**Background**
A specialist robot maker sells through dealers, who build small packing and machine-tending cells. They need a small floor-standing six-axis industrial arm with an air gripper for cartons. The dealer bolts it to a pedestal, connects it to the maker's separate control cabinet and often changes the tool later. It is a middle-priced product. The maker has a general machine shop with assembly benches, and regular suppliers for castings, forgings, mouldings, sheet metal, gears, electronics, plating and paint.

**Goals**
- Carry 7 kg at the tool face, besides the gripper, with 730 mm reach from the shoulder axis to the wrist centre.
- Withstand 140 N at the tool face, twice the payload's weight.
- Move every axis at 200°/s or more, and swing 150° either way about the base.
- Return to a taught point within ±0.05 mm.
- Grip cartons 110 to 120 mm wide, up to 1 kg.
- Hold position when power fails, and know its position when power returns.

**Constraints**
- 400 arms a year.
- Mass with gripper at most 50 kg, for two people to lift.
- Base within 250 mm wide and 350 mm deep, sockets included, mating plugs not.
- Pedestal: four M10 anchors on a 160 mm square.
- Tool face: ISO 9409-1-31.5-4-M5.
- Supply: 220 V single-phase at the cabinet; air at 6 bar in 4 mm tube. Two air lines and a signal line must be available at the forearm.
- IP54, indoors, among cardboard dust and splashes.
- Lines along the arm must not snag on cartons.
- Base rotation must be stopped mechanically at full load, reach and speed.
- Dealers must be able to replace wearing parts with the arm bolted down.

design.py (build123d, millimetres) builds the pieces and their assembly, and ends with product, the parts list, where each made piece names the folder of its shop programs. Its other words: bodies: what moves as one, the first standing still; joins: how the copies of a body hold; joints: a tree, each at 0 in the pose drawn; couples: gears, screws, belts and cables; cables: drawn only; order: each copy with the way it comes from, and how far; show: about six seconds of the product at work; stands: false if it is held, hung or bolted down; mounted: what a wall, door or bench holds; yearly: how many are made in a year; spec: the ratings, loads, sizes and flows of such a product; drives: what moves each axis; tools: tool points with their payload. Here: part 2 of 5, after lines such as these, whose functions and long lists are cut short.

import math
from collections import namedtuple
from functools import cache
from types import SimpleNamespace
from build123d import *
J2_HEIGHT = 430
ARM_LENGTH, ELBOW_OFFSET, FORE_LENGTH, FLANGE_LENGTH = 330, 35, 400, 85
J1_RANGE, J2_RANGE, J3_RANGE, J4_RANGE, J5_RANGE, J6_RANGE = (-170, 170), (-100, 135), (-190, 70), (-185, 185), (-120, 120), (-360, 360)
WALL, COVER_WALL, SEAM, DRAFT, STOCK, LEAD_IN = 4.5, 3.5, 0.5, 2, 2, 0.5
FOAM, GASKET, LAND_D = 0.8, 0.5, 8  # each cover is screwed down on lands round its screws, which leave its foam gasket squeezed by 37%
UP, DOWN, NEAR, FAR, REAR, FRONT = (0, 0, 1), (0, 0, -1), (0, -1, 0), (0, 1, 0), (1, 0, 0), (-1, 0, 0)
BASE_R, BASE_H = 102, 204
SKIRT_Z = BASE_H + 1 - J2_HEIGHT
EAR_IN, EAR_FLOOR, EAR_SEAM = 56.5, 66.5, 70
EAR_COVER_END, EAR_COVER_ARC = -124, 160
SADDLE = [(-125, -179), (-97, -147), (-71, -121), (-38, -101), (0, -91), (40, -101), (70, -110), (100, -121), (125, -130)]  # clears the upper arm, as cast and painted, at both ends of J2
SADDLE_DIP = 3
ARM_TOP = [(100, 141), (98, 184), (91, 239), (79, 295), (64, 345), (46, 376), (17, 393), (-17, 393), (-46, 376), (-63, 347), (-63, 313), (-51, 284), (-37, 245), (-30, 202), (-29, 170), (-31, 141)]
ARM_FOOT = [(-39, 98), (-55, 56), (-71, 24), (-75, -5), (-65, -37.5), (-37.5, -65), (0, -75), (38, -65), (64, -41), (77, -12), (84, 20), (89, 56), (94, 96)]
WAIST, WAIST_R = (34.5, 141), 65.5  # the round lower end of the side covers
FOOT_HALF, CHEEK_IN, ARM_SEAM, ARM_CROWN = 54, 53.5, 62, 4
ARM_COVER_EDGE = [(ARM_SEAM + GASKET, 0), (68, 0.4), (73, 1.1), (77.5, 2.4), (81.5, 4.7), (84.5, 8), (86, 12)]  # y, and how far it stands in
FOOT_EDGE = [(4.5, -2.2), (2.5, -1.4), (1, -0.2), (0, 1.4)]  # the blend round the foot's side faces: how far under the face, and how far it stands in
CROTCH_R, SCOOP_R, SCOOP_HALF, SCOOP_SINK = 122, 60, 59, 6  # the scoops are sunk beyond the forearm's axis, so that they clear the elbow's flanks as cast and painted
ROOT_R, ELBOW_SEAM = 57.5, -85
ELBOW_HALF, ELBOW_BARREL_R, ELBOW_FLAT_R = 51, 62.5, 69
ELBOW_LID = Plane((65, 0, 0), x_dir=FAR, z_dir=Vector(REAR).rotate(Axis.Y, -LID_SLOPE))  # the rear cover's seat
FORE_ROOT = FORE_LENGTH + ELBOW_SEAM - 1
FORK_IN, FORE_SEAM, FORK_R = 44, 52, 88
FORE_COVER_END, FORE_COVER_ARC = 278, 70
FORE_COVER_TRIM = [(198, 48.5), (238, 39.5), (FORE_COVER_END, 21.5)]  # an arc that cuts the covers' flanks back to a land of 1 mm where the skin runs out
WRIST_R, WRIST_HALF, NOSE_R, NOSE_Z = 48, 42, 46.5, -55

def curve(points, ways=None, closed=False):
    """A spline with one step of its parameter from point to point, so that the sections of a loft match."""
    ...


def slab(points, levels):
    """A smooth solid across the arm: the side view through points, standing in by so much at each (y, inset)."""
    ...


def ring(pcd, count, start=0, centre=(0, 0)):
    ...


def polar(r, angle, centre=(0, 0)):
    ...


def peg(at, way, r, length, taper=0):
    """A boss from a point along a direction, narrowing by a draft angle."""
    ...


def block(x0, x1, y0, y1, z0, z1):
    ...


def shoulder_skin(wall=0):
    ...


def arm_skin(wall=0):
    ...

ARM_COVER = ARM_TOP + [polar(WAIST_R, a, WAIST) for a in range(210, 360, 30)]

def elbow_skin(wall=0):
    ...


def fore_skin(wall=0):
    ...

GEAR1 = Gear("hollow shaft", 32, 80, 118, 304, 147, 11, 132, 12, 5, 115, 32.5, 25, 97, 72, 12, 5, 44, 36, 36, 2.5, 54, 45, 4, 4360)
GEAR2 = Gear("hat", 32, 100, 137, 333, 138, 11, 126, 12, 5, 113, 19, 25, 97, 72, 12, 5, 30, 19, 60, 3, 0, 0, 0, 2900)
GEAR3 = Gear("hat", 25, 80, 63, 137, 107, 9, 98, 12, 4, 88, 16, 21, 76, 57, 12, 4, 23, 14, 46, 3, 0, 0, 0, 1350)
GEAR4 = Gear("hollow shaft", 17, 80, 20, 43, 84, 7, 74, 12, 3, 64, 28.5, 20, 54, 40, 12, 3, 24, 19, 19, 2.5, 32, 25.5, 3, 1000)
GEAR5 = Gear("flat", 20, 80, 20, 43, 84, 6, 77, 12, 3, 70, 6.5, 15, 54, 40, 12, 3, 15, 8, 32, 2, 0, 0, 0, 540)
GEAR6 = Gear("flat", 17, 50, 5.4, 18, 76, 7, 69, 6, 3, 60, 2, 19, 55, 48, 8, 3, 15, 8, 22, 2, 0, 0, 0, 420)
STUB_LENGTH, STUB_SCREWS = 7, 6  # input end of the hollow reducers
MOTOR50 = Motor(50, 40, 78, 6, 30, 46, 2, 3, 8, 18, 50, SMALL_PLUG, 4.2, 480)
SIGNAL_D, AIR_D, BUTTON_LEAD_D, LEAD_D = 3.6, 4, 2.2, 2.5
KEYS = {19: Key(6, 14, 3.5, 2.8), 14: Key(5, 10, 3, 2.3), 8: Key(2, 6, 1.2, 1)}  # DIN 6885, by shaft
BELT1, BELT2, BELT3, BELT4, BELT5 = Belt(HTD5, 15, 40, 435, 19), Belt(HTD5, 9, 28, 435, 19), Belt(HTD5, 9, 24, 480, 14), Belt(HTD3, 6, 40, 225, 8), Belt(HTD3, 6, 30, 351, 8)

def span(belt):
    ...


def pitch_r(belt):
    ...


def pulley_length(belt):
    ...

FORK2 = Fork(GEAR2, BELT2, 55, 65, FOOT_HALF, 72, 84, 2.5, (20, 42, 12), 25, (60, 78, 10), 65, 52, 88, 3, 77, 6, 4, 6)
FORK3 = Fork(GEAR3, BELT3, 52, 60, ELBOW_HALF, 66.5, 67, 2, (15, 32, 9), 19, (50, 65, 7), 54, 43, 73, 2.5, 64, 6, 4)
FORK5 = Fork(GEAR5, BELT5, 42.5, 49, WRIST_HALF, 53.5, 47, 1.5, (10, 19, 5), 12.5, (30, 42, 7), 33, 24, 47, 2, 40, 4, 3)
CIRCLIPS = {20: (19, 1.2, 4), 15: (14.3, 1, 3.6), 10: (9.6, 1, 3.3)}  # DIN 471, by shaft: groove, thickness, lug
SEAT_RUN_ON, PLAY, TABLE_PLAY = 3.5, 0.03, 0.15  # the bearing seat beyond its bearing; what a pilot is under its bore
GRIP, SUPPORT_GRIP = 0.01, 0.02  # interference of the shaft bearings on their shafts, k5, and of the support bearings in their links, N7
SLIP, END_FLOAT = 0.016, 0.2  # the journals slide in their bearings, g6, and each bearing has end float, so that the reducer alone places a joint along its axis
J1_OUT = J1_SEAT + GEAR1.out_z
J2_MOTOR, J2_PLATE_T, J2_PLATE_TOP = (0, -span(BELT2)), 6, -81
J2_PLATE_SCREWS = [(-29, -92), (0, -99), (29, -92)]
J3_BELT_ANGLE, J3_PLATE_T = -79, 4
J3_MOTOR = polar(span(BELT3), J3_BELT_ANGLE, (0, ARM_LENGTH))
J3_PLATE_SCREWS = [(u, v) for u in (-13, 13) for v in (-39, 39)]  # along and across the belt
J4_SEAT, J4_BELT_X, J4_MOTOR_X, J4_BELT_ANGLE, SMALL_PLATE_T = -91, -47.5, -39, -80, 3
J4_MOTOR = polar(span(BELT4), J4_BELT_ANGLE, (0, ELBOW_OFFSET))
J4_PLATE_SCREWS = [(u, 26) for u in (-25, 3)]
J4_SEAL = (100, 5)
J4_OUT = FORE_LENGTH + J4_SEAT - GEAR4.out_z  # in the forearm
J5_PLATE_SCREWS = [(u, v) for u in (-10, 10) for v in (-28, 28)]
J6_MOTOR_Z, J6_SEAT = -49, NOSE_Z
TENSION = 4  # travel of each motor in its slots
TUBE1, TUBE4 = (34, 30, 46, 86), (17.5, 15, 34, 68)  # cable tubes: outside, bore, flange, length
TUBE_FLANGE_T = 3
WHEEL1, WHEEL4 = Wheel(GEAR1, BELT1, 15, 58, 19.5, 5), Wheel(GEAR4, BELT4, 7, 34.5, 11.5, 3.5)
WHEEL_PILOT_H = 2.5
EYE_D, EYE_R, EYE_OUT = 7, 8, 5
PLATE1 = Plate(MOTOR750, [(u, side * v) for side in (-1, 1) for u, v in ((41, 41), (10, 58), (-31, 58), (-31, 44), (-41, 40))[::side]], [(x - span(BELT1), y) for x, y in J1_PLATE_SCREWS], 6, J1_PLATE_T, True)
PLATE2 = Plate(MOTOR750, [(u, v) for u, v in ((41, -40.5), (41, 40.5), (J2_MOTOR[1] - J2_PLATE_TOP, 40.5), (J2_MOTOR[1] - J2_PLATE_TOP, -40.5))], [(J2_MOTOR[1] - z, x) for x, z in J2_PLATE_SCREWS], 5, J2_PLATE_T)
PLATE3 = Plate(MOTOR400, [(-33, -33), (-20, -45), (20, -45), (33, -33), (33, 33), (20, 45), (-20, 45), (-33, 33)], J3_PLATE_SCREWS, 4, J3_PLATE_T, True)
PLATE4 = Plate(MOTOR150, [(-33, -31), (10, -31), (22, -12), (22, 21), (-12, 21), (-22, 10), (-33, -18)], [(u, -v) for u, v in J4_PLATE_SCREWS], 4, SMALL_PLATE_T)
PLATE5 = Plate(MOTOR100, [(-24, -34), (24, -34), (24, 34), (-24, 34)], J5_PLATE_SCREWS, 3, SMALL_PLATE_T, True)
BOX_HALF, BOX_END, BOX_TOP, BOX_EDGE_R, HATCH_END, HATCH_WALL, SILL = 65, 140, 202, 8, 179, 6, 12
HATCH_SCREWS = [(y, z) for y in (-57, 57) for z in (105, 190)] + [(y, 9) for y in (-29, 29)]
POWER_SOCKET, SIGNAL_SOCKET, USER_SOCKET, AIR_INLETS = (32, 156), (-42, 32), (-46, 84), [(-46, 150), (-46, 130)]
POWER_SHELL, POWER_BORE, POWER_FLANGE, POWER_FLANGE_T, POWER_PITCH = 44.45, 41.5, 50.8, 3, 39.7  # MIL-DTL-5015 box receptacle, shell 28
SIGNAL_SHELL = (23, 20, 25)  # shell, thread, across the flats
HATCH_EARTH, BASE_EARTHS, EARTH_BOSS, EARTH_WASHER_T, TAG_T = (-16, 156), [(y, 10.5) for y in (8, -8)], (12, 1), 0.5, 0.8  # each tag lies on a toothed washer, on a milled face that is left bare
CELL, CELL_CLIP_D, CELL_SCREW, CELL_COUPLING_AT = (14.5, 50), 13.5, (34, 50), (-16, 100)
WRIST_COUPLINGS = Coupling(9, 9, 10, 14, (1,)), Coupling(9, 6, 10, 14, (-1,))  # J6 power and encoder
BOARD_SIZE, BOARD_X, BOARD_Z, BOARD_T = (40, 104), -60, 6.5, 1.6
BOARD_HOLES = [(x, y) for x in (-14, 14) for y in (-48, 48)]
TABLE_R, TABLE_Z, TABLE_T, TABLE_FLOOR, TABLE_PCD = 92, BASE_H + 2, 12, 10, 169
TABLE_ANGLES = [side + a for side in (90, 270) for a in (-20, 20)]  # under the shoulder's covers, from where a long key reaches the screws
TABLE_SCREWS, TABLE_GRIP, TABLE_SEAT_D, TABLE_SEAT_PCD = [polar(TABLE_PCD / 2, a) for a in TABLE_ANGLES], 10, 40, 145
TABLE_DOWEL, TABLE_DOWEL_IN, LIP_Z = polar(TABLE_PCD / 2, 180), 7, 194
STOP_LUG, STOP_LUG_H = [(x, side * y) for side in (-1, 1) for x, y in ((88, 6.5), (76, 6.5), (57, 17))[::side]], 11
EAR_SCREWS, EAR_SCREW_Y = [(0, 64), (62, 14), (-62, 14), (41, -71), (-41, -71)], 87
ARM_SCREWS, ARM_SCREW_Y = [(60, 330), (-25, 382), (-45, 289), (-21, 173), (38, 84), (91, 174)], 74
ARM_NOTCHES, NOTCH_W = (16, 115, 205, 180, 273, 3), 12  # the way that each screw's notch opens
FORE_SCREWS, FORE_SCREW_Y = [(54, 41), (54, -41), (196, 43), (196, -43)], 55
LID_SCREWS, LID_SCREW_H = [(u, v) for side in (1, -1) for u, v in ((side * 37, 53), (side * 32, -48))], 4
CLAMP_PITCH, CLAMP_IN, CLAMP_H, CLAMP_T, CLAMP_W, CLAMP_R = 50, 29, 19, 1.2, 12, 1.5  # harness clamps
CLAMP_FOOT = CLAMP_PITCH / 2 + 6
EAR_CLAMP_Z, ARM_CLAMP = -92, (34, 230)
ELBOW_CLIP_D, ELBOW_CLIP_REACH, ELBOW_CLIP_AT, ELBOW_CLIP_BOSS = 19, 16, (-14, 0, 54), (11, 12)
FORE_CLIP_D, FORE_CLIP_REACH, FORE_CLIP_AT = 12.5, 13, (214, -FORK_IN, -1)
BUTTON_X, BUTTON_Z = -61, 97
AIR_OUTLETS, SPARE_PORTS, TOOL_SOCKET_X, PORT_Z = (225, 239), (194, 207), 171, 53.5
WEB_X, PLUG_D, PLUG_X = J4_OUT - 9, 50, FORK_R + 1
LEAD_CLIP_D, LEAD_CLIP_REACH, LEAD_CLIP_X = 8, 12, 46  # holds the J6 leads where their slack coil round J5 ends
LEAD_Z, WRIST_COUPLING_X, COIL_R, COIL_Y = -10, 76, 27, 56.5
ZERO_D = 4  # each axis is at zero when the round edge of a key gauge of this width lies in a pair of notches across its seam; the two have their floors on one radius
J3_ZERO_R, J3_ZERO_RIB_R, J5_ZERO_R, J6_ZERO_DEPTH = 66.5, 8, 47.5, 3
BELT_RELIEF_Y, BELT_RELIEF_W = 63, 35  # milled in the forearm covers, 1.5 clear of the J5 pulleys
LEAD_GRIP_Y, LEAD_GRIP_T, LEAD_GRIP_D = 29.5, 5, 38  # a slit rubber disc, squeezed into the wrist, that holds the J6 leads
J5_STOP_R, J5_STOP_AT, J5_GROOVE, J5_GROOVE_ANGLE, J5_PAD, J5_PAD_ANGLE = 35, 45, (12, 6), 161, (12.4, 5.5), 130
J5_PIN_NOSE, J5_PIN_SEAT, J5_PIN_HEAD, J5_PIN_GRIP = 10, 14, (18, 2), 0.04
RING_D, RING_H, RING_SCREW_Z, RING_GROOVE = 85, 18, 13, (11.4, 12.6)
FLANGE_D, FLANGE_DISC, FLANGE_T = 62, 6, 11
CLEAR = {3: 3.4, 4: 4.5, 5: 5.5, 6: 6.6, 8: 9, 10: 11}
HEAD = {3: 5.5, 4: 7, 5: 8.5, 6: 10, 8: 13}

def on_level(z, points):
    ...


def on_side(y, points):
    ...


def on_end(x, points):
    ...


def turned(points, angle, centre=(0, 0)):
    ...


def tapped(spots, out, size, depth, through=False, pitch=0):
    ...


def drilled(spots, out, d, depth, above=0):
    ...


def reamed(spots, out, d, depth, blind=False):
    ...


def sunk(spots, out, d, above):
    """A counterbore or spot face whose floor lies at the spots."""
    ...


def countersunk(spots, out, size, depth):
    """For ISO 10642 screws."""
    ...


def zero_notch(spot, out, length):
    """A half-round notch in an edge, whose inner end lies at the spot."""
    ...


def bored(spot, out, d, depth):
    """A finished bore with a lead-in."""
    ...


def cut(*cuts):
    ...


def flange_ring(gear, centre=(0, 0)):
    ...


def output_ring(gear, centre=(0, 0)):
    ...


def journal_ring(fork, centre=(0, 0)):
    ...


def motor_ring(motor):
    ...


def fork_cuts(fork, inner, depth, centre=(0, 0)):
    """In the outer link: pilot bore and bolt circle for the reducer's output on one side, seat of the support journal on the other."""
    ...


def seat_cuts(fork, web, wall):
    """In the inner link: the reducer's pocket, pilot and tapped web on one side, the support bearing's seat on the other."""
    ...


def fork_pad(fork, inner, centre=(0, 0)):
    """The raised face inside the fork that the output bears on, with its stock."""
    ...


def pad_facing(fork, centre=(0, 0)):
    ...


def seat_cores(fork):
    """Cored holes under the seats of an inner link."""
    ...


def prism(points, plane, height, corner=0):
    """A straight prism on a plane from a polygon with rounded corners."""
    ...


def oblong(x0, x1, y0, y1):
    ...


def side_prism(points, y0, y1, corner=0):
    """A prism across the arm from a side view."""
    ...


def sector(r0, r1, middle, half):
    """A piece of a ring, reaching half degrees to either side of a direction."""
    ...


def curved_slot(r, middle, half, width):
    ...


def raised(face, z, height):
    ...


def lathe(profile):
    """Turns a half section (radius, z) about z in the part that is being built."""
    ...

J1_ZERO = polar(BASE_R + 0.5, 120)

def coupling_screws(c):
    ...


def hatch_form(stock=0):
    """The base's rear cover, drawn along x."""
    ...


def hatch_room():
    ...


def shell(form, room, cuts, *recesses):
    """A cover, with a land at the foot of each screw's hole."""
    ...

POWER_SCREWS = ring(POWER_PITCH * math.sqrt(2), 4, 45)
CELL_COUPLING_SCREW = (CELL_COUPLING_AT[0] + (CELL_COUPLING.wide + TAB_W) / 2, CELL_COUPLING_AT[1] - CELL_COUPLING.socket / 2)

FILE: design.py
HATCH_CUTS = [
    sunk(on_end(HATCH_END - 7.5, HATCH_SCREWS), REAR, 8, 8), drilled(on_end(HATCH_END - 7.5, HATCH_SCREWS), REAR, CLEAR[4], HATCH_END - 7.5 - BOX_END),
    sunk(on_end(HATCH_END - HATCH_WALL - 0.5, [POWER_SOCKET]), REAR, POWER_BORE, HATCH_WALL + 0.5), tapped(on_end(HATCH_END, turned(POWER_SCREWS, 0, POWER_SOCKET)), REAR, 3, HATCH_WALL + 0.1, True),
    tapped(on_end(HATCH_END, [SIGNAL_SOCKET]), REAR, SIGNAL_SHELL[1], HATCH_WALL + 0.1, True, 1.5), tapped(on_end(HATCH_END, [USER_SOCKET]), REAR, 12, HATCH_WALL + 0.1, True, 1),
    tapped(on_end(HATCH_END, AIR_INLETS), REAR, 8, HATCH_WALL + 0.1, True, 1), tapped(on_end(HATCH_END, [CELL_SCREW, CELL_COUPLING_SCREW]), REAR, 4, HATCH_WALL + 0.1, True),
    sunk([(HATCH_END - HATCH_WALL - EARTH_BOSS[1], *HATCH_EARTH)], FRONT, 16, STOCK + 0.5), tapped(on_end(HATCH_END, [HATCH_EARTH]), REAR, 4, HATCH_WALL + EARTH_BOSS[1] + 0.1, True),
]


@cache
def make_base_hatch():
    return shell(hatch_form(), hatch_room(), HATCH_CUTS)


TABLE_TOP, TABLE_HUB_R, TABLE_NECK_R, TABLE_WALL = TABLE_Z + TABLE_T, 53, 63, 6
TABLE_CUTS = [
    drilled(on_level(J1_OUT, output_ring(GEAR1)), DOWN, CLEAR[GEAR1.out_screw], TABLE_FLOOR + 0.1), tapped(on_level(TABLE_TOP, TABLE_SCREWS), UP, 8, TABLE_T + 0.1, True),
    reamed(on_level(TABLE_TOP, [TABLE_DOWEL]), UP, 6, TABLE_DOWEL_IN, True),
]


def table_profile():
    pilot, tube, c, rim = GEAR1.out_d / 2, TUBE1[2] / 2, LEAD_IN, TABLE_R - TABLE_PLAY / 2
    return [(TUBE1[1] / 2 + 1, J1_OUT + TUBE_FLANGE_T), (tube, J1_OUT + TUBE_FLANGE_T), (tube, J1_OUT), (pilot, J1_OUT), (pilot, J1_OUT - 3 + c), (pilot + c, J1_OUT - 3), (TABLE_HUB_R, J1_OUT - 3), (TABLE_HUB_R + 0.5, J1_OUT + 12),
            (TABLE_NECK_R, TABLE_Z), (rim, TABLE_Z), (rim, TABLE_TOP - c), (rim - c, TABLE_TOP), (TABLE_NECK_R - TABLE_WALL + 2, TABLE_TOP), (TABLE_HUB_R - TABLE_WALL, J1_OUT + TABLE_FLOOR), (TUBE1[1] / 2 + 1, J1_OUT + TABLE_FLOOR)]


def stop_lug():
    with BuildPart() as lug:
        with BuildSketch(Plane.XY.offset(TABLE_Z)):
            Polygon(*STOP_LUG, align=None)
        extrude(amount=STOP_LUG_H, dir=DOWN, taper=1.5)
    return lug.part


def make_turntable():  # joins the shoulder to the J1 output; its underside is left as cast
    with BuildPart() as table:
        lathe(table_profile())
        add(stop_lug())
        cut(*TABLE_CUTS)
    return table.part


# ---------------------------------------------------------------- shoulder
def over_saddle(half, drop=0, reach=100):
    """The room between the ears in which the upper arm swings."""
    def section(y):
        line = [(x, y, z - drop - SADDLE_DIP * (1 - (y / EAR_IN) ** 2)) for x, z in SADDLE]
        lean = abs(y) * math.tan(math.radians(DRAFT))
        corners = [line[-1], (line[-1][0] - lean, y, reach - lean), (line[0][0] + lean, y, reach - lean), line[0]]
        return Wire([curve(line), *(Edge.make_line(a, b) for a, b in zip(corners, corners[1:]))])
    return Solid.make_loft([section(y) for y in (-half, 0, half)])


def ear_cover_zone(side, y, inset=0):
    return peg((0, side * y, EAR_COVER_END + EAR_COVER_ARC), (0, side, 0), EAR_COVER_ARC - inset, 45)


@cache
def shoulder_room():
    top = TABLE_TOP - J2_HEIGHT
    with BuildPart() as room:
        add(shoulder_skin(WALL))
        add(over_saddle(EAR_FLOOR, WALL + 0.5), mode=Mode.SUBTRACT)
        add(block(-43, 43, -EAR_FLOOR + 0.01, -EAR_IN, -104, -85), mode=Mode.SUBTRACT)  # carries the motor plate
        add(block(-34, 34, EAR_IN, EAR_FLOOR - 0.01, -100, -85), mode=Mode.SUBTRACT)  # carries the harness clamp
        add([peg((x, s * EAR_IN, z), (0, s, 0), 8, 20) for x, z in EAR_SCREWS for s in (1, -1)], mode=Mode.SUBTRACT)
        add(block(-120, 120, -120, 120, -300, top + 5), mode=Mode.SUBTRACT)
        add(peg((0, 0, SKIRT_Z - 12), UP, TABLE_R - 4, top + 17.5 - SKIRT_Z))
        add([prism(oblong(TABLE_PCD / 2 - 7.5, BASE_R + 10, -7.5, 7.5), Plane.XY.offset(top - STOCK), TABLE_GRIP + 2 * STOCK, 7).rotate(Axis.Z, a) for a in TABLE_ANGLES + [180]], mode=Mode.SUBTRACT)
    return room.part


J2_PLATE_SEAT, EAR_CLAMP_SEAT = oblong(-41, 41, -118, J2_PLATE_TOP + TENSION / 2), oblong(-37, 37, EAR_CLAMP_Z - 16, EAR_CLAMP_Z + 10)
SHOULDER_CUTS = [
    *fork_cuts(FORK2, EAR_IN, 3), *(tapped(on_side(s * EAR_SEAM, EAR_SCREWS), (0, s, 0), 4, EAR_SEAM - EAR_IN + 0.1, True) for s in (-1, 1)),
    tapped(on_side(-FORK2.floor, J2_PLATE_SCREWS), NEAR, 5, FORK2.floor - EAR_IN + 0.1, True), tapped(on_side(FORK2.floor, ring(CLAMP_PITCH, 2, 0, (0, EAR_CLAMP_Z))), FAR, 4, FORK2.floor - EAR_IN + 0.1, True),
    bored((0, 0, SKIRT_Z), DOWN, 2 * TABLE_R, TABLE_TOP - BASE_H - 1), drilled(on_level(TABLE_TOP - J2_HEIGHT, TABLE_SCREWS), DOWN, CLEAR[8], TABLE_GRIP + STOCK), reamed(on_level(TABLE_TOP - J2_HEIGHT, [TABLE_DOWEL]), DOWN, 6, TABLE_GRIP + STOCK + 0.1),
]
J2_ZERO = (-75.5, 0)
SHOULDER_NOTCHES = [zero_notch((*J1_ZERO, SKIRT_Z + 6), DOWN, 6), zero_notch(*on_side(0.5 - EAR_IN, [J2_ZERO]), NEAR, EAR_SEAM - EAR_IN + 0.5)]
SHOULDER_SEATS = sunk(on_level(TABLE_TOP - J2_HEIGHT + TABLE_GRIP, [polar(TABLE_SEAT_PCD / 2, a) for a in TABLE_ANGLES]), UP, TABLE_SEAT_D, 2 * STOCK)  # for the screws' heads


@cache
def shoulder_gap():
    with BuildPart() as gap:
        add(over_saddle(EAR_IN))
        add(fork_pad(FORK2, EAR_IN), mode=Mode.SUBTRACT)
    return gap.part


def make_shoulder():
    with BuildPart() as shoulder:
        add(shoulder_skin())
        add([ear_cover_zone(s, EAR_SEAM) for s in (1, -1)] + [block(-120, 120, -120, 120, -300, SKIRT_Z)], mode=Mode.SUBTRACT)
        add(shoulder_gap(), mode=Mode.SUBTRACT)
        add(shoulder_room(), mode=Mode.SUBTRACT)
        add([pad_facing(FORK2), side_prism(J2_PLATE_SEAT, -FORK2.floor, -EAR_FLOOR - 1, 6), side_prism(EAR_CLAMP_SEAT, FORK2.floor, EAR_FLOOR + 1, 6)], mode=Mode.SUBTRACT)
        cut(*SHOULDER_CUTS, *SHOULDER_NOTCHES, SHOULDER_SEATS)
    return shoulder.part


def cover_cuts(screws, side, seam, seat, d):
    spots, out = on_side(side * seat, screws), (0, side, 0)
    return [sunk(spots, out, d, 16), drilled(spots, out, CLEAR[4], seat - seam)]


def cover_bosses(screws, side, seam, r=7.5):
    return [peg((x, side * (seam + 40), z), (0, -side, 0), r + 1.4, 45, DRAFT) for x, z in screws]


EAR_COVER_CUTS = cover_cuts(EAR_SCREWS, -1, EAR_SEAM, EAR_SCREW_Y, 12)


def ear_cover_form(stock=0):
    with BuildPart() as form:
        add(shoulder_skin())
        add(ear_cover_zone(-1, EAR_SEAM + GASKET - stock, SEAM - stock), mode=Mode.INTERSECT)
    return form.part


def ear_cover_room():
    with BuildPart() as room:
        add(shoulder_skin(WALL))
        add(cover_bosses(EAR_SCREWS, -1, EAR_SEAM, 8.5), mode=Mode.SUBTRACT)
    return room.part


@cache
def make_shoulder_cover():
    return shell(ear_cover_form(), ear_cover_room(), EAR_COVER_CUTS)


# ---------------------------------------------------------------- upper arm
def scoops(grow=0):
    """Room for the elbow's round end and the forearm at both ends of J3."""
    rooms = []
    for angle, swept in zip(J3_RANGE, (-1, 1)):
        middle = ELBOW_OFFSET - swept * SCOOP_SINK
        with BuildPart() as scoop:
            add([peg((-45 + grow, 0, middle), FRONT, SCOOP_R + grow, 220), block(-45 + grow, -265, 0.5 - SCOOP_R - grow, SCOOP_R - 0.5 + grow, middle, middle + swept * 90)])
            add(block(-300, 0, -SCOOP_HALF - grow, SCOOP_HALF + grow, -150, 150), mode=Mode.INTERSECT)
            add(peg((0, -80, 0), FAR, ELBOW_FLAT_R - 2, 160), mode=Mode.SUBTRACT)
        rooms.append(scoop.part.moved(Pos(0, 0, ARM_LENGTH) * Rot(0, -angle, 0)))
    return rooms


@cache
def arm_form(stock=0):
    with BuildPart() as form:
        add(arm_skin())
        for s in (1, -1):
            add(block(-150, 150, s * (ARM_SEAM + stock), s * 90, -100, 450), mode=Mode.SUBTRACT)
            with BuildPart(mode=Mode.SUBTRACT):  # the foot is narrower, to go between the shoulder's ears
                add(block(-150, 150, s * (FOOT_HALF - FOOT_EDGE[0][0]), s * 90, -100, WAIST[1]))
                add(slab(ARM_TOP + ARM_FOOT, [(s * (FOOT_HALF - below), inset) for below, inset in FOOT_EDGE]), mode=Mode.SUBTRACT)
                add(peg((WAIST[0], s * (FOOT_HALF - 5), WAIST[1]), (0, s, 0), WAIST_R + 0.5, 44, DRAFT), mode=Mode.SUBTRACT)
    return form.part


@cache
def arm_gap():
    with BuildPart() as gap:
        add(peg((0, -CHEEK_IN, ARM_LENGTH), FAR, CROTCH_R, 2 * CHEEK_IN))
        add(fork_pad(FORK3, CHEEK_IN, (0, ARM_LENGTH)), mode=Mode.SUBTRACT)
        add(scoops())
    return gap.part


J3_WINDOW = turned(oblong(-33, 46, -32, 32), J3_BELT_ANGLE, J3_MOTOR)


@cache
def arm_room():
    out, seat = ARM_SEAM + STOCK, FORK2.face - GEAR2.out_z
    with BuildPart() as room:
        add(arm_skin(WALL))
        add(block(-150, 150, WALL - FOOT_HALF, FOOT_HALF - WALL, -100, 240), mode=Mode.INTERSECT)
        add([peg((0, -80, ARM_LENGTH), FAR, CROTCH_R + WALL, 160), *scoops(WALL)], mode=Mode.SUBTRACT)
        add([peg((0, 16 - seat, 0), NEAR, 76.5, 50), peg((0, FOOT_HALF - 13, 0), FAR, 45, 20)], mode=Mode.SUBTRACT)  # bosses for the reducer and the support bearing
        add(seat_cores(FORK2))
        add([peg((WAIST[0], 40, WAIST[1] + 2), FAR, 49, out - 40), side_prism(J3_WINDOW, -out, -40, 6)])  # windows for the harness and the J3 motor
    return room.part


ARM_CUTS = [
    *seat_cuts(FORK2, 16, 13), *fork_cuts(FORK3, CHEEK_IN, 3, (0, ARM_LENGTH)), *(tapped(on_side(s * ARM_SEAM, ARM_SCREWS[:3]), (0, s, 0), 4, ARM_SEAM - CHEEK_IN + 0.1, True) for s in (-1, 1)),
    *(tapped(on_side(s * ARM_SEAM, ARM_SCREWS[3:]), (0, s, 0), 4, 9) for s in (-1, 1)), tapped(on_side(-ARM_SEAM, turned(J3_PLATE_SCREWS, J3_BELT_ANGLE, J3_MOTOR)), NEAR, 4, 8),
    tapped(on_side(ARM_SEAM, ring(CLAMP_PITCH, 2, 0, ARM_CLAMP)), FAR, 4, ARM_SEAM - CHEEK_IN + 0.1, True),
]
ARM_NOTCH_CUTS = [zero_notch(*on_side(6 - FOOT_HALF, [J2_ZERO]), NEAR, 6), zero_notch((0, CHEEK_IN - 0.5, ARM_LENGTH + J3_ZERO_R), FAR, ARM_SEAM - CHEEK_IN + 0.5)]


def make_upper_arm():
    with BuildPart() as arm:
        add(arm_form())
        add(arm_gap(), mode=Mode.SUBTRACT)
        add(arm_room(), mode=Mode.SUBTRACT)
        add(pad_facing(FORK3, (0, ARM_LENGTH)), mode=Mode.SUBTRACT)
        cut(*ARM_CUTS, *ARM_NOTCH_CUTS)
    return arm.part


def arm_cover_cuts(side):
    return cover_cuts(ARM_SCREWS, side, ARM_SEAM, ARM_SCREW_Y, NOTCH_W)[1:]


def arm_cover_form(side, stock=0):
    return slab(ARM_COVER, [(side * y, inset) for y, inset in [(ARM_SEAM + GASKET - stock, -stock * 0.07), *ARM_COVER_EDGE[1:]]])


def arm_cover_room(side):
    (rim, _), (crown, _), start = ARM_COVER_EDGE[0], ARM_COVER_EDGE[-1], ARM_SEAM - STOCK - 1
    with BuildPart() as room:
        add(slab(ARM_COVER, [(side * (start + (y - rim) * (crown - COVER_WALL - start) / (crown - rim)), 4 + 0.9 * inset) for y, inset in ARM_COVER_EDGE]))
        add(cover_bosses(ARM_SCREWS, side, ARM_SEAM, 8.5), mode=Mode.SUBTRACT)
    return room.part


def arm_cover(side):
    with BuildSketch(Plane.XZ.offset(-side * ARM_SCREW_Y)) as notches:  # the screws' heads lie in notches that open to the edge
        for at, angle in zip(ARM_SCREWS, ARM_NOTCHES):
            with Locations(polar(NOTCH_W / 2, angle, at)):
                SlotCenterToCenter(NOTCH_W, NOTCH_W, rotation=angle)
    return shell(arm_cover_form(side), arm_cover_room(side), arm_cover_cuts(side), extrude(notches.sketch, amount=-side * 16))


@cache
def make_belt_cover():
    return arm_cover(-1)


def make_harness_cover():  # the far side
    belt_cover = make_belt_cover()
    with BuildPart() as cover:
        add(belt_cover)
        mirror(about=Plane.XZ, mode=Mode.REPLACE)
    return cover.part


# ---------------------------------------------------------------- elbow
SPIGOT_R, J4_WALL = 45, 13


def behind_lid(offset):
    return Solid.make_cylinder(150, 80, ELBOW_LID.offset(offset))


def on_lid(height, points):
    return [tuple(ELBOW_LID.from_local_coords((u, v, height))) for u, v in points]


@cache
def elbow_form(stock=0):
    with BuildPart() as form:
        add(elbow_skin())
        add([peg((0, 0, 0), way, ELBOW_BARREL_R + 1.3, ELBOW_HALF + STOCK, 1.5) for way in (NEAR, FAR)])
        add(peg((0, 0, J3_ZERO_R + 1.5 - J3_ZERO_RIB_R), FAR, J3_ZERO_RIB_R, ELBOW_HALF + STOCK, 1.5))  # brings the J3 zero notch out to the upper arm's rim
        add(peg((BUTTON_X, 0, BUTTON_Z - 12), UP, 10, 12 + stock))
        add(peg((ELBOW_SEAM, 0, ELBOW_OFFSET), FRONT, SPIGOT_R, ELBOW_SEAM - J4_SEAT))
        add(behind_lid(stock), mode=Mode.SUBTRACT)
    return form.part


@cache
def elbow_room():
    seat = FORK3.face - GEAR3.out_z
    with BuildPart() as room:
        add(elbow_skin(WALL))
        add(block(J4_SEAT + J4_WALL, 120, WALL - ELBOW_HALF, ELBOW_HALF - WALL, -80, 120), mode=Mode.INTERSECT)  # leaves a full wall behind the milled side flats
        add(behind_lid(STOCK), mode=Mode.SUBTRACT)
        add([peg((0, 9 - seat, 0), NEAR, 59, 40), peg((0, ELBOW_HALF - 9, 0), FAR, 37.5, 20)], mode=Mode.SUBTRACT)  # bosses for the reducer and the support bearing
        add(prism(turned(oblong(-31, 9, 21.5, 60), J4_BELT_ANGLE, J4_MOTOR), Plane.YZ.offset(J4_MOTOR_X - 13), 13 - SMALL_PLATE_T + STOCK), mode=Mode.SUBTRACT)  # ledge for the J4 motor plate, beside the belt
        add([peg(spot, -ELBOW_LID.z_dir, 6, 20) for spot in on_lid(STOCK + 1, LID_SCREWS)], mode=Mode.SUBTRACT)
        add([prism(oblong(u, u + math.copysign(14, u), v - 4, v + 4), ELBOW_LID.offset(STOCK + 1), -20) for u, v in LID_SCREWS if v > 0], mode=Mode.SUBTRACT)  # webs from the lid's upper bosses to the side walls
        (x, _, z), (d, length) = ELBOW_CLIP_AT, ELBOW_CLIP_BOSS
        add([peg((x + STOCK, 0, z), FRONT, d / 2, length + STOCK), block(x - length, x - STOCK, -3.5, 3.5, z, BUTTON_Z)], mode=Mode.SUBTRACT)  # boss for the harness clip, on a rib from the roof
        add([*seat_cores(FORK3), peg((J4_SEAT - STOCK, 0, ELBOW_OFFSET), REAR, GEAR4.body / 2 - STOCK, 25)])
    return room.part


J4_LEDGE = oblong(20.5, 41.5, -32, 29)

ELBOW_CUTS = [
    *(sunk([(0, s * ELBOW_HALF, 0)], (0, s, 0), 2 * ELBOW_FLAT_R, 10) for s in (-1, 1)), *seat_cuts(FORK3, 9, 9),
    bored((J4_SEAT, 0, ELBOW_OFFSET), FRONT, GEAR4.body, J4_WALL + 0.1), tapped(on_end(J4_SEAT, flange_ring(GEAR4, (0, ELBOW_OFFSET))), FRONT, GEAR4.screw, 8),
    tapped(on_lid(0, LID_SCREWS), tuple(ELBOW_LID.z_dir), 4, 10), tapped([(BUTTON_X, 0, BUTTON_Z)], UP, 12, 12, True, 1),
    sunk([ELBOW_CLIP_AT], REAR, 20, STOCK + 0.5), tapped(on_end(J4_MOTOR_X - SMALL_PLATE_T, turned(J4_PLATE_SCREWS, J4_BELT_ANGLE, J4_MOTOR)), REAR, 4, 10.1, True), tapped([ELBOW_CLIP_AT], REAR, 4, ELBOW_CLIP_BOSS[1] + 0.1, True),
]
ELBOW_NOTCHES = [zero_notch((0, ELBOW_HALF - 4, J3_ZERO_R), FAR, 4), zero_notch((ELBOW_SEAM + 5, ROOT_R, ELBOW_OFFSET), FRONT, 5)]


def make_elbow():
    with BuildPart() as elbow:
        add(elbow_form())
        add(elbow_room(), mode=Mode.SUBTRACT)
        add(prism(J4_LEDGE, Plane.YZ.offset(J4_MOTOR_X - SMALL_PLATE_T), 2 * STOCK, 10), mode=Mode.SUBTRACT)
        cut(*ELBOW_CUTS, *ELBOW_NOTCHES)
    return elbow.part


LID_CUTS, LID_NOTCH_W = [drilled(on_level(LID_SCREW_H, LID_SCREWS), UP, CLEAR[4], LID_SCREW_H)], 10


def lid_form(stock=0):
    """The elbow's rear cover, standing on its seat."""
    with BuildPart() as form:
        add(ELBOW_LID.to_local_coords(elbow_skin()))
        add(peg((0, 0, GASKET - stock), UP, 150, 80), mode=Mode.INTERSECT)
    return form.part


def lid_room():
    with BuildPart() as room:
        add(ELBOW_LID.to_local_coords(elbow_skin(WALL)))
        add([peg(spot, DOWN, 9, 45, DRAFT) for spot in on_level(40, LID_SCREWS)], mode=Mode.SUBTRACT)
    return room.part


@cache
def make_elbow_lid():
    with BuildSketch(Plane.XY.offset(LID_SCREW_H)) as notches:  # the screws' heads lie in notches that open to the sides
        with Locations([(u + math.copysign(LID_NOTCH_W / 2, u), v) for u, v in LID_SCREWS]):
            SlotCenterToCenter(LID_NOTCH_W, LID_NOTCH_W)
    return shell(lid_form(), lid_room(), LID_CUTS, extrude(notches.sketch, amount=25))


# ---------------------------------------------------------------- forearm
def fore_cover_zone(side, y, inset=0):
    r, x = FORE_COVER_ARC - inset, FORE_COVER_END - FORE_COVER_ARC
    with BuildPart() as zone:
        with BuildSketch(Plane.XZ.offset(-side * y)):
            SlotCenterToCenter(2 * x, 2 * r)
        extrude(amount=-side * 30)
    return zone.part


@cache
def fore_gap():
    with BuildPart() as gap:
        add(peg((0, -FORK_IN, 0), FAR, FORK_R, 2 * FORK_IN))
        add(fork_pad(FORK5, FORK_IN), mode=Mode.SUBTRACT)
    return gap.part


J5_WINDOW = oblong(span(BELT5) - 23, span(BELT5) + 31, -22, 22)
J5_PLATE_SEAT = oblong(span(BELT5) - 27, span(BELT5) + 36, -36, 36)
CHEEK_POCKETS = {-1: oblong(10, span(BELT5) - 10, -30, 30), 1: [(10, -30), (120, -30), (120, 30), (38, 30), (38, 9), (10, 9)]}  # save weight under the covers


@cache
def fore_room():
    out = FORE_SEAM + STOCK
    with BuildPart() as room:
        add(fore_skin(WALL))
        add(block(0, WEB_X - STOCK, -FORK_IN, FORK_IN, -70, 70), mode=Mode.INTERSECT)
        add([peg((0, -70, 0), FAR, FORK_R + WALL, 140), peg((FORK_R - 10, 0, 0), REAR, PLUG_D / 2 + 6, 17)], mode=Mode.SUBTRACT)
        add(block(TOOL_SOCKET_X - 12, AIR_OUTLETS[-1] + 10, -10, 10, PORT_Z - 7, 70), mode=Mode.SUBTRACT)  # pad under the ports
        add([side_prism(J5_WINDOW, -out, -40, 5), side_prism(oblong(104, 236, -28, 28), 40, out, 20)])  # windows for the J5 motor and the harness
        add([peg((FORK_R - 12, 0, 0), REAR, PLUG_D / 2 - STOCK, 25), peg((WEB_X - 5, 0, 0), REAR, 13, 25), peg((J4_OUT + 3 + STOCK, 0, 0), REAR, 43.5, FORE_ROOT - J4_OUT - 3)])
    return room.part


WRIST_COUPLING_SPOTS = [(WRIST_COUPLING_X, LEAD_Z + c.tabs[0] * (c.wide + 0.4) / 2) for c in WRIST_COUPLINGS]
LEAD_SCREWS = [(LEAD_CLIP_X, LEAD_Z + LEAD_CLIP_REACH), *((x - u, z + v) for c, (x, z) in zip(WRIST_COUPLINGS, WRIST_COUPLING_SPOTS) for u, v in coupling_screws(c))]
FORE_CUTS = [
    *fork_cuts(FORK5, FORK_IN, 4), *(tapped(on_side(s * FORE_SEAM, FORE_SCREWS), (0, s, 0), 4, FORE_SEAM - FORK_IN + 0.1, True) for s in (-1, 1)),
    tapped(on_side(-FORK5.floor, turned(J5_PLATE_SCREWS, 0, (span(BELT5), 0))), NEAR, 3, FORK5.floor - FORK_IN + 0.1, True), tapped(on_side(FORK5.floor, LEAD_SCREWS), FAR, 4, FORK5.floor - FORK_IN + 0.1, True),
    reamed(on_side(FORE_SEAM, [polar(J5_STOP_R, J5_STOP_AT)]), FAR, J5_PIN_SEAT, FORE_SEAM - FORK_IN + 0.1), tapped(on_side(-FORE_SEAM, [FORE_CLIP_AT[::2]]), NEAR, 4, FORE_SEAM - FORK_IN + 0.1, True),
    bored((FORE_ROOT, 0, 0), REAR, J4_SEAL[0], J4_SEAL[1] + 0.3), sunk([(J4_OUT + 3, 0, 0)], REAR, 92, FORE_ROOT - J4_OUT), bored((J4_OUT + 3, 0, 0), REAR, GEAR4.out_d, 3), sunk([(J4_OUT - TUBE_FLANGE_T, 0, 0)], REAR, TUBE4[2], 4),
    sunk([(WEB_X - 2, 0, 0)], REAR, 30, 12), drilled(on_end(J4_OUT, output_ring(GEAR4)), REAR, CLEAR[GEAR4.out_screw], J4_OUT - WEB_X + 0.5),
    sunk([(PLUG_X, 0, 0)], FRONT, PLUG_D + 8, 10), bored((PLUG_X, 0, 0), FRONT, PLUG_D, 6.1),
    sunk(on_level(PORT_Z, [(x, 0) for x in AIR_OUTLETS]), UP, 13, 4), tapped(on_level(PORT_Z, [(x, 0) for x in AIR_OUTLETS]), UP, 8, 7.1, True, 1),
    sunk(on_level(PORT_Z, [(x, 0) for x in SPARE_PORTS]), UP, 10, 4), tapped(on_level(PORT_Z, [(x, 0) for x in SPARE_PORTS]), UP, 5, 7.1, True),
    sunk([(TOOL_SOCKET_X, 0, PORT_Z - 0.5)], UP, 20, 4), tapped([(TOOL_SOCKET_X, 0, PORT_Z - 0.5)], UP, 12, 6.6, True, 1),
]
FORE_NOTCHES = [zero_notch((FORE_ROOT - 5, ROOT_R, 0), REAR, 5), zero_notch((0, 0.5 - FORK_IN, J5_ZERO_R), NEAR, FORE_SEAM - FORK_IN + 0.5)]
WEB_FACE_R = 24.5


def make_forearm():
    with BuildPart() as fore:
        add(fore_skin())
        add([fore_cover_zone(s, FORE_SEAM) for s in (1, -1)], mode=Mode.SUBTRACT)
        add(fore_gap(), mode=Mode.SUBTRACT)
        add(fore_room(), mode=Mode.SUBTRACT)
        add([pad_facing(FORK5), side_prism(J5_PLATE_SEAT, -FORK5.floor, -FORE_SEAM - 1, 6), peg((WEB_X, 0, 0), FRONT, WEB_FACE_R, 3)], mode=Mode.SUBTRACT)
        add([side_prism(pocket, side * FORK5.floor, side * (FORE_SEAM + 1), 10) for side, pocket in CHEEK_POCKETS.items()], mode=Mode.SUBTRACT)
        cut(*FORE_CUTS, *FORE_NOTCHES)
    return fore.part


FORE_COVER_CUTS = cover_cuts(FORE_SCREWS, -1, FORE_SEAM, FORE_SCREW_Y, 10)


def fore_cover_form(stock=0):
    with BuildPart() as form:
        add(fore_skin())
        add(fore_cover_zone(-1, FORE_SEAM + GASKET - stock, SEAM - stock), mode=Mode.INTERSECT)
    return form.part


def fore_cover_room():
    with BuildPart() as room:
        add(fore_skin(COVER_WALL))
        add([*cover_bosses(FORE_SCREWS, -1, FORE_SEAM), block(FORE_COVER_END - 16, FORE_ROOT, -80, 80, -70, 70)], mode=Mode.SUBTRACT)
    return room.part


def belt_relief(rise=0, inset=0, depth=-COVER_WALL):
    with BuildSketch(Plane.XZ.offset(BELT_RELIEF_Y + rise)) as relief:
        with Locations((span(BELT5) / 2, 0)):
            SlotCenterToCenter(span(BELT5) + TENSION, BELT_RELIEF_W - 2 * inset)
    return extrude(relief.sketch, amount=depth)


def fore_cover_trim():
    with BuildSketch() as trim:
        with BuildLine():
            ThreePointArc(*FORE_COVER_TRIM)
            Polyline(FORE_COVER_TRIM[-1], (FORE_COVER_END, ROOT_R), (FORE_COVER_TRIM[0][0], ROOT_R), FORE_COVER_TRIM[0])
        make_face()
        mirror(about=Plane.XZ)
    return trim.sketch


@cache
def make_forearm_cover():
    return shell(fore_cover_form(), fore_cover_room(), FORE_COVER_CUTS, belt_relief(), extrude(FORE_SEAT * fore_cover_trim(), amount=2 * STOCK, both=True))


# ---------------------------------------------------------------- wrist
@cache
def wrist_form(stock=0):
    with BuildPart() as form:
        add([peg((0, 0, 0), way, WRIST_R + 0.3, WRIST_HALF + STOCK, 1.5) for way in (NEAR, FAR)])
        add(peg((0, 0, 0), DOWN, NOSE_R, stock - NOSE_Z))
        add(block(-60, 60, -WRIST_HALF - stock, WRIST_HALF + stock, -70, 60), mode=Mode.INTERSECT)
    return form.part


@cache
def wrist_room():
    inner, half = -MOTOR50.frame / 2 - 1.5, MOTOR50.frame / 2 + 9
    with BuildPart() as room:
        add(peg((0, inner, 0), FAR, WRIST_R - WALL, WRIST_HALF - 9 - inner))
        add(prism(oblong(-half, half, inner, 1.5 - inner), Plane.XY.offset(NOSE_Z - STOCK), -NOSE_Z, 8))
        add(peg((0, LEAD_GRIP_Y, 0), FAR, LEAD_GRIP_D / 2 + 3, LEAD_GRIP_T), mode=Mode.SUBTRACT)
        add(seat_cores(FORK5))
    return room.part


WRIST_CUTS = [*seat_cuts(FORK5, GEAR5.depth, 9), bored((0, 0, NOSE_Z), DOWN, GEAR6.od, J6_MOTOR_Z - NOSE_Z), tapped(on_level(J6_MOTOR_Z, flange_ring(GEAR6)), DOWN, GEAR6.screw, 6.5),
              zero_notch((-J5_ZERO_R, 5 - WRIST_HALF, 0), NEAR, 5)]
J5_GROOVE_WAY, J5_GROOVE_Y = (J5_STOP_R, J5_STOP_AT + 90, J5_GROOVE_ANGLE), WRIST_HALF - J5_GROOVE[1]


def make_wrist():
    with BuildPart() as wrist:
        add(wrist_form())
        add(wrist_room(), mode=Mode.SUBTRACT)
        extrude(Plane.XZ.offset(-WRIST_HALF) * curved_slot(*J5_GROOVE_WAY, J5_GROOVE[0]), amount=J5_GROOVE[1], dir=NEAR, mode=Mode.SUBTRACT)
        cut(*WRIST_CUTS)
    return wrist.part


def j5_pad_outline():
    """Square where the pin meets it, and round in the end of the groove, whose middle lies on +x."""
    with BuildSketch() as outline:
        add(curved_slot(J5_STOP_R, (J5_PAD_ANGLE + J5_GROOVE_ANGLE) / 2 - 1, (J5_GROOVE_ANGLE - J5_PAD_ANGLE) / 2 + 1, J5_PAD[0]))
        add(sector(1, WRIST_R, J5_PAD_ANGLE - 20, 20), mode=Mode.SUBTRACT)
    return outline.face()


def make_j5_stop_pad():  # polyurethane, 95 Shore A; drawn free, 3% over its groove
    with BuildPart() as pad:
        extrude(j5_pad_outline(), amount=J5_PAD[1] / 2, both=True)
    return pad.part


def j5_pin_profile():
    nose, seat, head, c = J5_PIN_NOSE / 2, (J5_PIN_SEAT + J5_PIN_GRIP) / 2, J5_PIN_HEAD[0] / 2, LEAD_IN
    tip, step = J5_GROOVE_Y + 0.5 - FORE_SEAM, FORK_IN - FORE_SEAM
    return [(0, tip), (nose - c, tip), (nose, tip + c), (nose, step), (seat - c, step), (seat, step + c), (seat, 0), (head, 0), (head, J5_PIN_HEAD[1]), (0, J5_PIN_HEAD[1])]


J5_PIN_CUTS = [tapped([(0, 0, J5_PIN_HEAD[1])], UP, 4, 6)]


def make_j5_stop_pin():  # pressed in up to its head, and drawn again by the thread in it
    return turned_piece(j5_pin_profile(), J5_PIN_CUTS)


def lead_grip_outline():
    with BuildSketch() as outline:
        Circle(LEAD_GRIP_D / 2)
        for y, d in zip(plug_places(MOTOR50), (MOTOR50.lead, SIGNAL_D)):
            with Locations((y, J6_MOTOR_Z + MOTOR50.plug_at)):
                Circle(0.9 * d / 2, mode=Mode.SUBTRACT)
                Rectangle(LEAD_GRIP_D, 0.5, align=(Align.MIN if y > 0 else Align.MAX, Align.CENTER), mode=Mode.SUBTRACT)
    return outline.face()


def make_lead_grip():  # drawn free, 3% over its hole
    with BuildPart() as grip:
        extrude(lead_grip_outline(), amount=LEAD_GRIP_T, dir=UP)
    return grip.part


# ---------------------------------------------------------------- gaskets
def rim_and_lands(cover, plane):
    """A cover's rim and the middles of its lands, in the rim's plane."""
    flats = [plane.to_local_coords(face) for face in cover.faces().filter_by(GeomType.PLANE)]
    return max((f for f in flats if abs(f.center().Z) < 0.01), key=lambda f: f.area), [f.center() for f in flats if abs(abs(f.center().Z) - GASKET) < 0.01 and f.inner_wires()]


def gasket(cover, seat):
    """Cut to the rim of a cover, and drawn at its free thickness about its middle."""
    rim, lands = rim_and_lands(cover, seat.offset(GASKET))
    with BuildPart() as sheet:
        extrude(rim, amount=FOAM / 2, both=True)
        add([peg(land, UP, LAND_D / 2 + 0.3, 2) for land in lands], mode=Mode.SUBTRACT)
    return sheet.part


HATCH_SEAT = Plane.YZ.offset(BOX_END)
EAR_SEAT, ARM_SEAT, FORE_SEAT = (Plane.XZ.offset(y) for y in (EAR_SEAM, ARM_SEAM, FORE_SEAM))


def make_hatch_gasket():
    return gasket(make_base_hatch(), HATCH_SEAT)


def make_shoulder_gasket():
    return gasket(make_shoulder_cover(), EAR_SEAT)


def make_edge_seal():
    """Foam tape on the shoulder, under the curved lower edge of a cover; it closes the ring that the gasket leaves open. Drawn at its free thickness in the middle of the seam, which squeezes it by 37%"""
    with BuildPart() as tape:
        add(shoulder_skin())
        add(ear_cover_zone(-1, EAR_SEAM, (SEAM - FOAM) / 2), mode=Mode.INTERSECT)
        add(ear_cover_zone(-1, EAR_SEAM - 1, (SEAM + FOAM) / 2), mode=Mode.SUBTRACT)
        add(shoulder_skin(WALL), mode=Mode.SUBTRACT)
    return tape.part


def make_arm_gasket():
    return gasket(make_belt_cover(), ARM_SEAT)


def make_lid_gasket():
    return gasket(make_elbow_lid(), Plane.XY)


def make_forearm_gasket():
    return gasket(make_forearm_cover(), FORE_SEAT)


# ---------------------------------------------------------------- turned and flat pieces of the drives, all
def bearing_z(fork):
    """Where the input shaft's bearing begins and ends, from the middle plane."""
    start = fork.face - fork.gear.recess_depth
    return start, start + fork.shaft_bearing[2]


def bush_profile(fork):
    (start, end), c, top = bearing_z(fork), LEAD_IN, fork.floor + fork.bush_t
    pilot, seat, flange, lip = (fork.gear.recess - PLAY) / 2, fork.shaft_bearing[1] / 2, fork.bush_flange / 2, round(0.43 * fork.shaft_bearing[1], 1)
    return [(seat + c, start + 0.2), (pilot - c, start + 0.2), (pilot, start + 0.2 + c), (pilot, fork.floor), (flange, fork.floor), (flange, top), (lip, top), (lip, end + END_FLOAT), (seat, end + END_FLOAT), (seat, start + 0.2 + c)]


def bush_cuts(fork):
    return [drilled(on_level(fork.floor + fork.bush_t, output_ring(fork.gear)), UP, CLEAR[fork.gear.out_screw], fork.bush_t)]


def turned_piece(profile, cuts=()):
    with BuildPart() as piece:
        lathe(profile)
        cut(*cuts)
    return piece.part


def make_j2_bush():  # centres the fork on the reducer's output and carries the input shaft
    return turned_piece(bush_profile(FORK2), bush_cuts(FORK2))


def make_j3_bush():
    return turned_piece(bush_profile(FORK3), bush_cuts(FORK3))


def make_j5_bush():
    return turned_piece(bush_profile(FORK5), bush_cuts(FORK5))


def journal_profile(fork):
    seat, pilot, flange, bore, c = (fork.support[0] - SLIP) / 2, (fork.journal_pilot - PLAY) / 2, fork.journal_flange / 2, fork.journal_bore / 2, LEAD_IN
    end, step, top = fork.half - fork.support[2], fork.half + END_FLOAT, fork.floor + fork.journal_t
    return [(bore + 1, end), (seat - c, end), (seat, end + c), (seat, step), (pilot - c, step), (pilot, step + c), (pilot, fork.floor), (flange, fork.floor), (flange, top), (bore + 1, top), (bore, top - 1), (bore, end + 1)]


def journal_cuts(fork):
    return [drilled(on_level(fork.floor + fork.journal_t, journal_ring(fork)), UP, CLEAR[fork.journal_screw], fork.journal_t)]


def make_j2_journal():  # carries the far side of the joint; the harness runs through it
    return turned_piece(journal_profile(FORK2), journal_cuts(FORK2))


def make_j3_journal():
    return turned_piece(journal_profile(FORK3), journal_cuts(FORK3))


def make_j5_journal():
    return turned_piece(journal_profile(FORK5), journal_cuts(FORK5))


def shaft_ends(fork):
    return fork.face - fork.gear.out_z - fork.gear.depth + 1, fork.pulley + pulley_length(fork.belt) + fork.hub


def shaft_profile(fork):
    (start, end), (foot, tip), c = bearing_z(fork), shaft_ends(fork), LEAD_IN
    seat, collar, r, (groove, t, _) = (fork.shaft_bearing[0] + GRIP) / 2, fork.collar / 2, (fork.belt.bore - PLAY) / 2, CIRCLIPS[fork.shaft_bearing[0]]
    run = start - SEAT_RUN_ON
    return [(0, foot), (r - c, foot), (r, foot + c), (r, run), (seat - 0.3, run), (seat, run + 0.3), (seat, start - t - 0.1), (groove / 2, start - t - 0.1), (groove / 2, start), (seat, start), (seat, end),
            (collar, end), (collar, fork.pulley), (r, fork.pulley), (r, tip - c), (r - c, tip), (0, tip)]


def shaft_keys(fork):
    """The middles of the keys for the wave generator and the pulley."""
    return shaft_ends(fork)[0] + 2 + KEYS[fork.belt.bore].length / 2, fork.pulley + (pulley_length(fork.belt) + fork.hub) / 2


def key_seat(bore, z):
    """The floor of a keyway on the +x side of a shaft."""
    return Plane((bore / 2 - KEYS[bore].shaft_depth, 0, z), x_dir=UP, z_dir=REAR)


def keyway(bore, z):
    with BuildSketch(key_seat(bore, z)) as slot:
        SlotOverall(KEYS[bore].length, KEYS[bore].width)
    extrude(slot.sketch, amount=KEYS[bore].shaft_depth, mode=Mode.SUBTRACT)


def input_shaft(fork):
    with BuildPart() as shaft:
        lathe(shaft_profile(fork))
        for z in shaft_keys(fork):
            keyway(fork.belt.bore, z)
    return shaft.part


def make_j2_shaft():
    return input_shaft(FORK2)


def make_j3_shaft():
    return input_shaft(FORK3)


def make_j5_shaft():
    return input_shaft(FORK5)


def tip_r(belt):
    return pitch_r(belt) - belt.form.under


def groove_side(belt, off=0):
    """Half of the groove on +x, or a line so far off it: the root's centre, the foot and the top of the flank, the centre of the tip's radius, and where that meets the rim."""
    form, tip = belt.form, tip_r(belt)
    centre, along, across = Vector(tip - form.deep + form.root, 0), Vector(polar(1, form.flank)), Vector(polar(1, form.flank + 90))
    side = centre + across * (form.root + form.corner)
    corner = side + along * (math.sqrt((tip - form.corner) ** 2 - side.dot(across) ** 2) - side.dot(along))
    return centre, centre + across * (form.root - off), corner - across * (form.corner + off), corner, corner.normalized() * (tip + off)


def grooves(belt, z, width):
    """Cuts the tooth gaps of a pulley; the first lies on +x."""
    _, foot, top, _, rim = groove_side(belt)
    with BuildSketch() as gap:
        with BuildLine():
            RadiusArc((tip_r(belt) - belt.form.deep, 0), foot, belt.form.root)
            Line(foot, top)
            RadiusArc(top, rim, -belt.form.corner)
            Polyline(rim, rim + Vector(1, 0), (rim.X + 1, 0))
            mirror(about=Plane.XZ)
        make_face()
    add([raised(gap.face(), z, width).rotate(Axis.Z, 360 * k / belt.teeth) for k in range(belt.teeth)], mode=Mode.SUBTRACT)


def wheel_profile(wheel):
    g, c, top = wheel.gear, LEAD_IN, wheel.reach + WHEEL_PILOT_H
    tip, recess, pilot = tip_r(wheel.belt), (g.stub_pcd + HEAD[g.stub_screw] + 0.5) / 2, g.stub / 2
    return [(g.bore / 2, wheel.heads), (recess, wheel.heads), (recess, 0), (tip, 0), (tip, wheel.width), (wheel.hub / 2, wheel.width), (wheel.hub / 2, top), (pilot + c, top), (pilot, top - c), (pilot, wheel.reach), (g.bore / 2, wheel.reach)]


def wheel_cuts(wheel):
    return [drilled(on_level(wheel.heads, ring(wheel.gear.stub_pcd, STUB_SCREWS)), DOWN, CLEAR[wheel.gear.stub_screw], wheel.reach - wheel.heads)]


def hollow_pulley(wheel):
    with BuildPart() as pulley:
        lathe(wheel_profile(wheel))
        grooves(wheel.belt, 0, wheel.width)
        cut(*wheel_cuts(wheel))
    return pulley.part


def make_j1_wheel():
    return hollow_pulley(WHEEL1)


def make_j4_wheel():
    return hollow_pulley(WHEEL4)


def tube_profile(tube, gear):
    outer, bore, flange, pilot, length = tube[0] / 2, tube[1] / 2, tube[2] / 2 - 0.1, gear.recess / 2 - 0.05, tube[3]
    return [(bore + 0.5, -length), (outer, -length), (outer, -gear.recess_depth), (pilot, -gear.recess_depth), (pilot, 0), (flange, 0), (flange, TUBE_FLANGE_T), (bore + 1, TUBE_FLANGE_T), (bore, TUBE_FLANGE_T - 1), (bore, 0.5 - length)]


def make_j1_tube():  # keeps the harness off the fast hollow shaft
    return turned_piece(tube_profile(TUBE1, GEAR1))


def make_j4_tube():
    return turned_piece(tube_profile(TUBE4, GEAR4))


def plate_outline(plate):
    with BuildSketch() as outline:
        Polygon(*plate.outline, align=None)
        fillet(outline.vertices(), 6)
        if plate.eye:
            eye = plate.motor.frame / 2 + EYE_OUT
            SlotCenterPoint((eye / 2, 0), (eye, 0), 2 * EYE_R)
            with Locations((eye, 0)):
                Circle(EYE_D / 2, mode=Mode.SUBTRACT)
        Circle(plate.motor.pilot / 2 + 0.1, mode=Mode.SUBTRACT)
        with Locations(*plate.slots):
            SlotCenterToCenter(TENSION, CLEAR[plate.screw], mode=Mode.SUBTRACT)
    return outline.face()


def plate_cuts(plate):
    return [countersunk(on_level(plate.t, motor_ring(plate.motor)), UP, plate.motor.screw, plate.t)]


def motor_plate(plate):
    with BuildPart() as piece:
        extrude(plate_outline(plate), amount=plate.t, dir=UP)
        cut(*plate_cuts(plate))
    return piece.part


def make_j1_plate():
    return motor_plate(PLATE1)


def make_j2_plate():
    return motor_plate(PLATE2)


def make_j3_plate():
    return motor_plate(PLATE3)


def make_j4_plate():
    return motor_plate(PLATE4)


def make_j5_plate():
    return motor_plate(PLATE5)


J6_ADAPTER_T, J6_PLUGS = J6_MOTOR_Z - J6_SEAT, -90
J6_ADAPTER = [(MOTOR50.pilot / 2 + LEAD_IN, 0), ((GEAR6.od - PLAY) / 2 - LEAD_IN, 0), ((GEAR6.od - PLAY) / 2, LEAD_IN), ((GEAR6.od - PLAY) / 2, J6_ADAPTER_T), (GEAR6.body / 2 + LEAD_IN, J6_ADAPTER_T), (GEAR6.body / 2, J6_ADAPTER_T - LEAD_IN),
              (GEAR6.body / 2, J6_ADAPTER_T - GEAR6.depth - 0.2), (MOTOR50.pilot / 2, J6_ADAPTER_T - GEAR6.depth - 0.2), (MOTOR50.pilot / 2, LEAD_IN)]
J6_ADAPTER_CUTS = [drilled(on_level(J6_ADAPTER_T, flange_ring(GEAR6)), UP, CLEAR[GEAR6.screw], J6_ADAPTER_T), countersunk(on_level(J6_ADAPTER[-2][1], turned(motor_ring(MOTOR50), J6_PLUGS)), UP, MOTOR50.screw, J6_ADAPTER_T - GEAR6.depth)]


def make_j6_adapter():
    return turned_piece(J6_ADAPTER, J6_ADAPTER_CUTS)


def make_harness_clamp():
    wall = CLAMP_IN / 2 + CLAMP_T / 2
    with BuildPart() as clamp:
        with BuildSketch(Plane.XZ) as section:
            with BuildLine() as middle:
                FilletPolyline(*[(s * x, z) for s in (-1, 1) for x, z in ((wall, CLAMP_H - CLAMP_T / 2), (wall, CLAMP_T / 2), (CLAMP_FOOT, CLAMP_T / 2))[::s]], radius=CLAMP_R + CLAMP_T / 2)
            trace(middle.wire(), line_width=CLAMP_T)
        extrude(section.sketch, amount=CLAMP_W / 2, both=True)
        cut(drilled(on_level(CLAMP_T, ring(CLAMP_PITCH, 2)), UP, CLEAR[4], CLAMP_T))
    return clamp.part


def make_encoder_board():  # feeds the six encoders from the cell while the controller is off
    with BuildPart() as board:
        extrude(Face(Wire.make_polygon(oblong(-BOARD_SIZE[0] / 2, BOARD_SIZE[0] / 2, -BOARD_SIZE[1] / 2, BOARD_SIZE[1] / 2))), amount=BOARD_T, dir=UP)
        cut(drilled(on_level(BOARD_T, BOARD_HOLES), UP, 3.2, BOARD_T))
    return board.part


# ---------------------------------------------------------------- wrist ring, flange and tool; z runs away from the wrist in the first two
RING_PROFILE = [(GEAR6.od / 2 + 0.1 + LEAD_IN, 0.3), (RING_D / 2, 0.3), (RING_D / 2, RING_H - 1), (RING_D / 2 - 1, RING_H),
                (GEAR6.body / 2 + 0.2, RING_H), (GEAR6.body / 2 + 0.2, GEAR6.flange), (GEAR6.od / 2 + 0.1, GEAR6.flange), (GEAR6.od / 2 + 0.1, 0.3 + LEAD_IN)]
RING_CUTS = [sunk(on_level(RING_SCREW_Z, flange_ring(GEAR6)), UP, 6, RING_H - RING_SCREW_Z), drilled(on_level(RING_SCREW_Z, flange_ring(GEAR6)), UP, CLEAR[GEAR6.screw], RING_SCREW_Z - GEAR6.flange)]
RING_NOTCH = (0, FLANGE_D / 2), (0, RING_D / 2 + ZERO_D)  # the J6 zero notch runs in across the ring's face, as far as the flange's own


def make_wrist_ring():
    with BuildPart() as ring_of_wrist:
        lathe(RING_PROFILE)
        with BuildPart(mode=Mode.SUBTRACT):
            lathe(oblong(RING_D / 2 - 0.5, RING_D, *RING_GROOVE))
        with BuildSketch(Plane.XY.offset(RING_H)) as notch:
            SlotArc(Edge.make_line(*RING_NOTCH), ZERO_D)
        extrude(notch.sketch, amount=-J6_ZERO_DEPTH, mode=Mode.SUBTRACT)
        cut(*RING_CUTS)
    return ring_of_wrist.part


FLANGE_GRIP, ISO_DEPTH = 2.8, 4
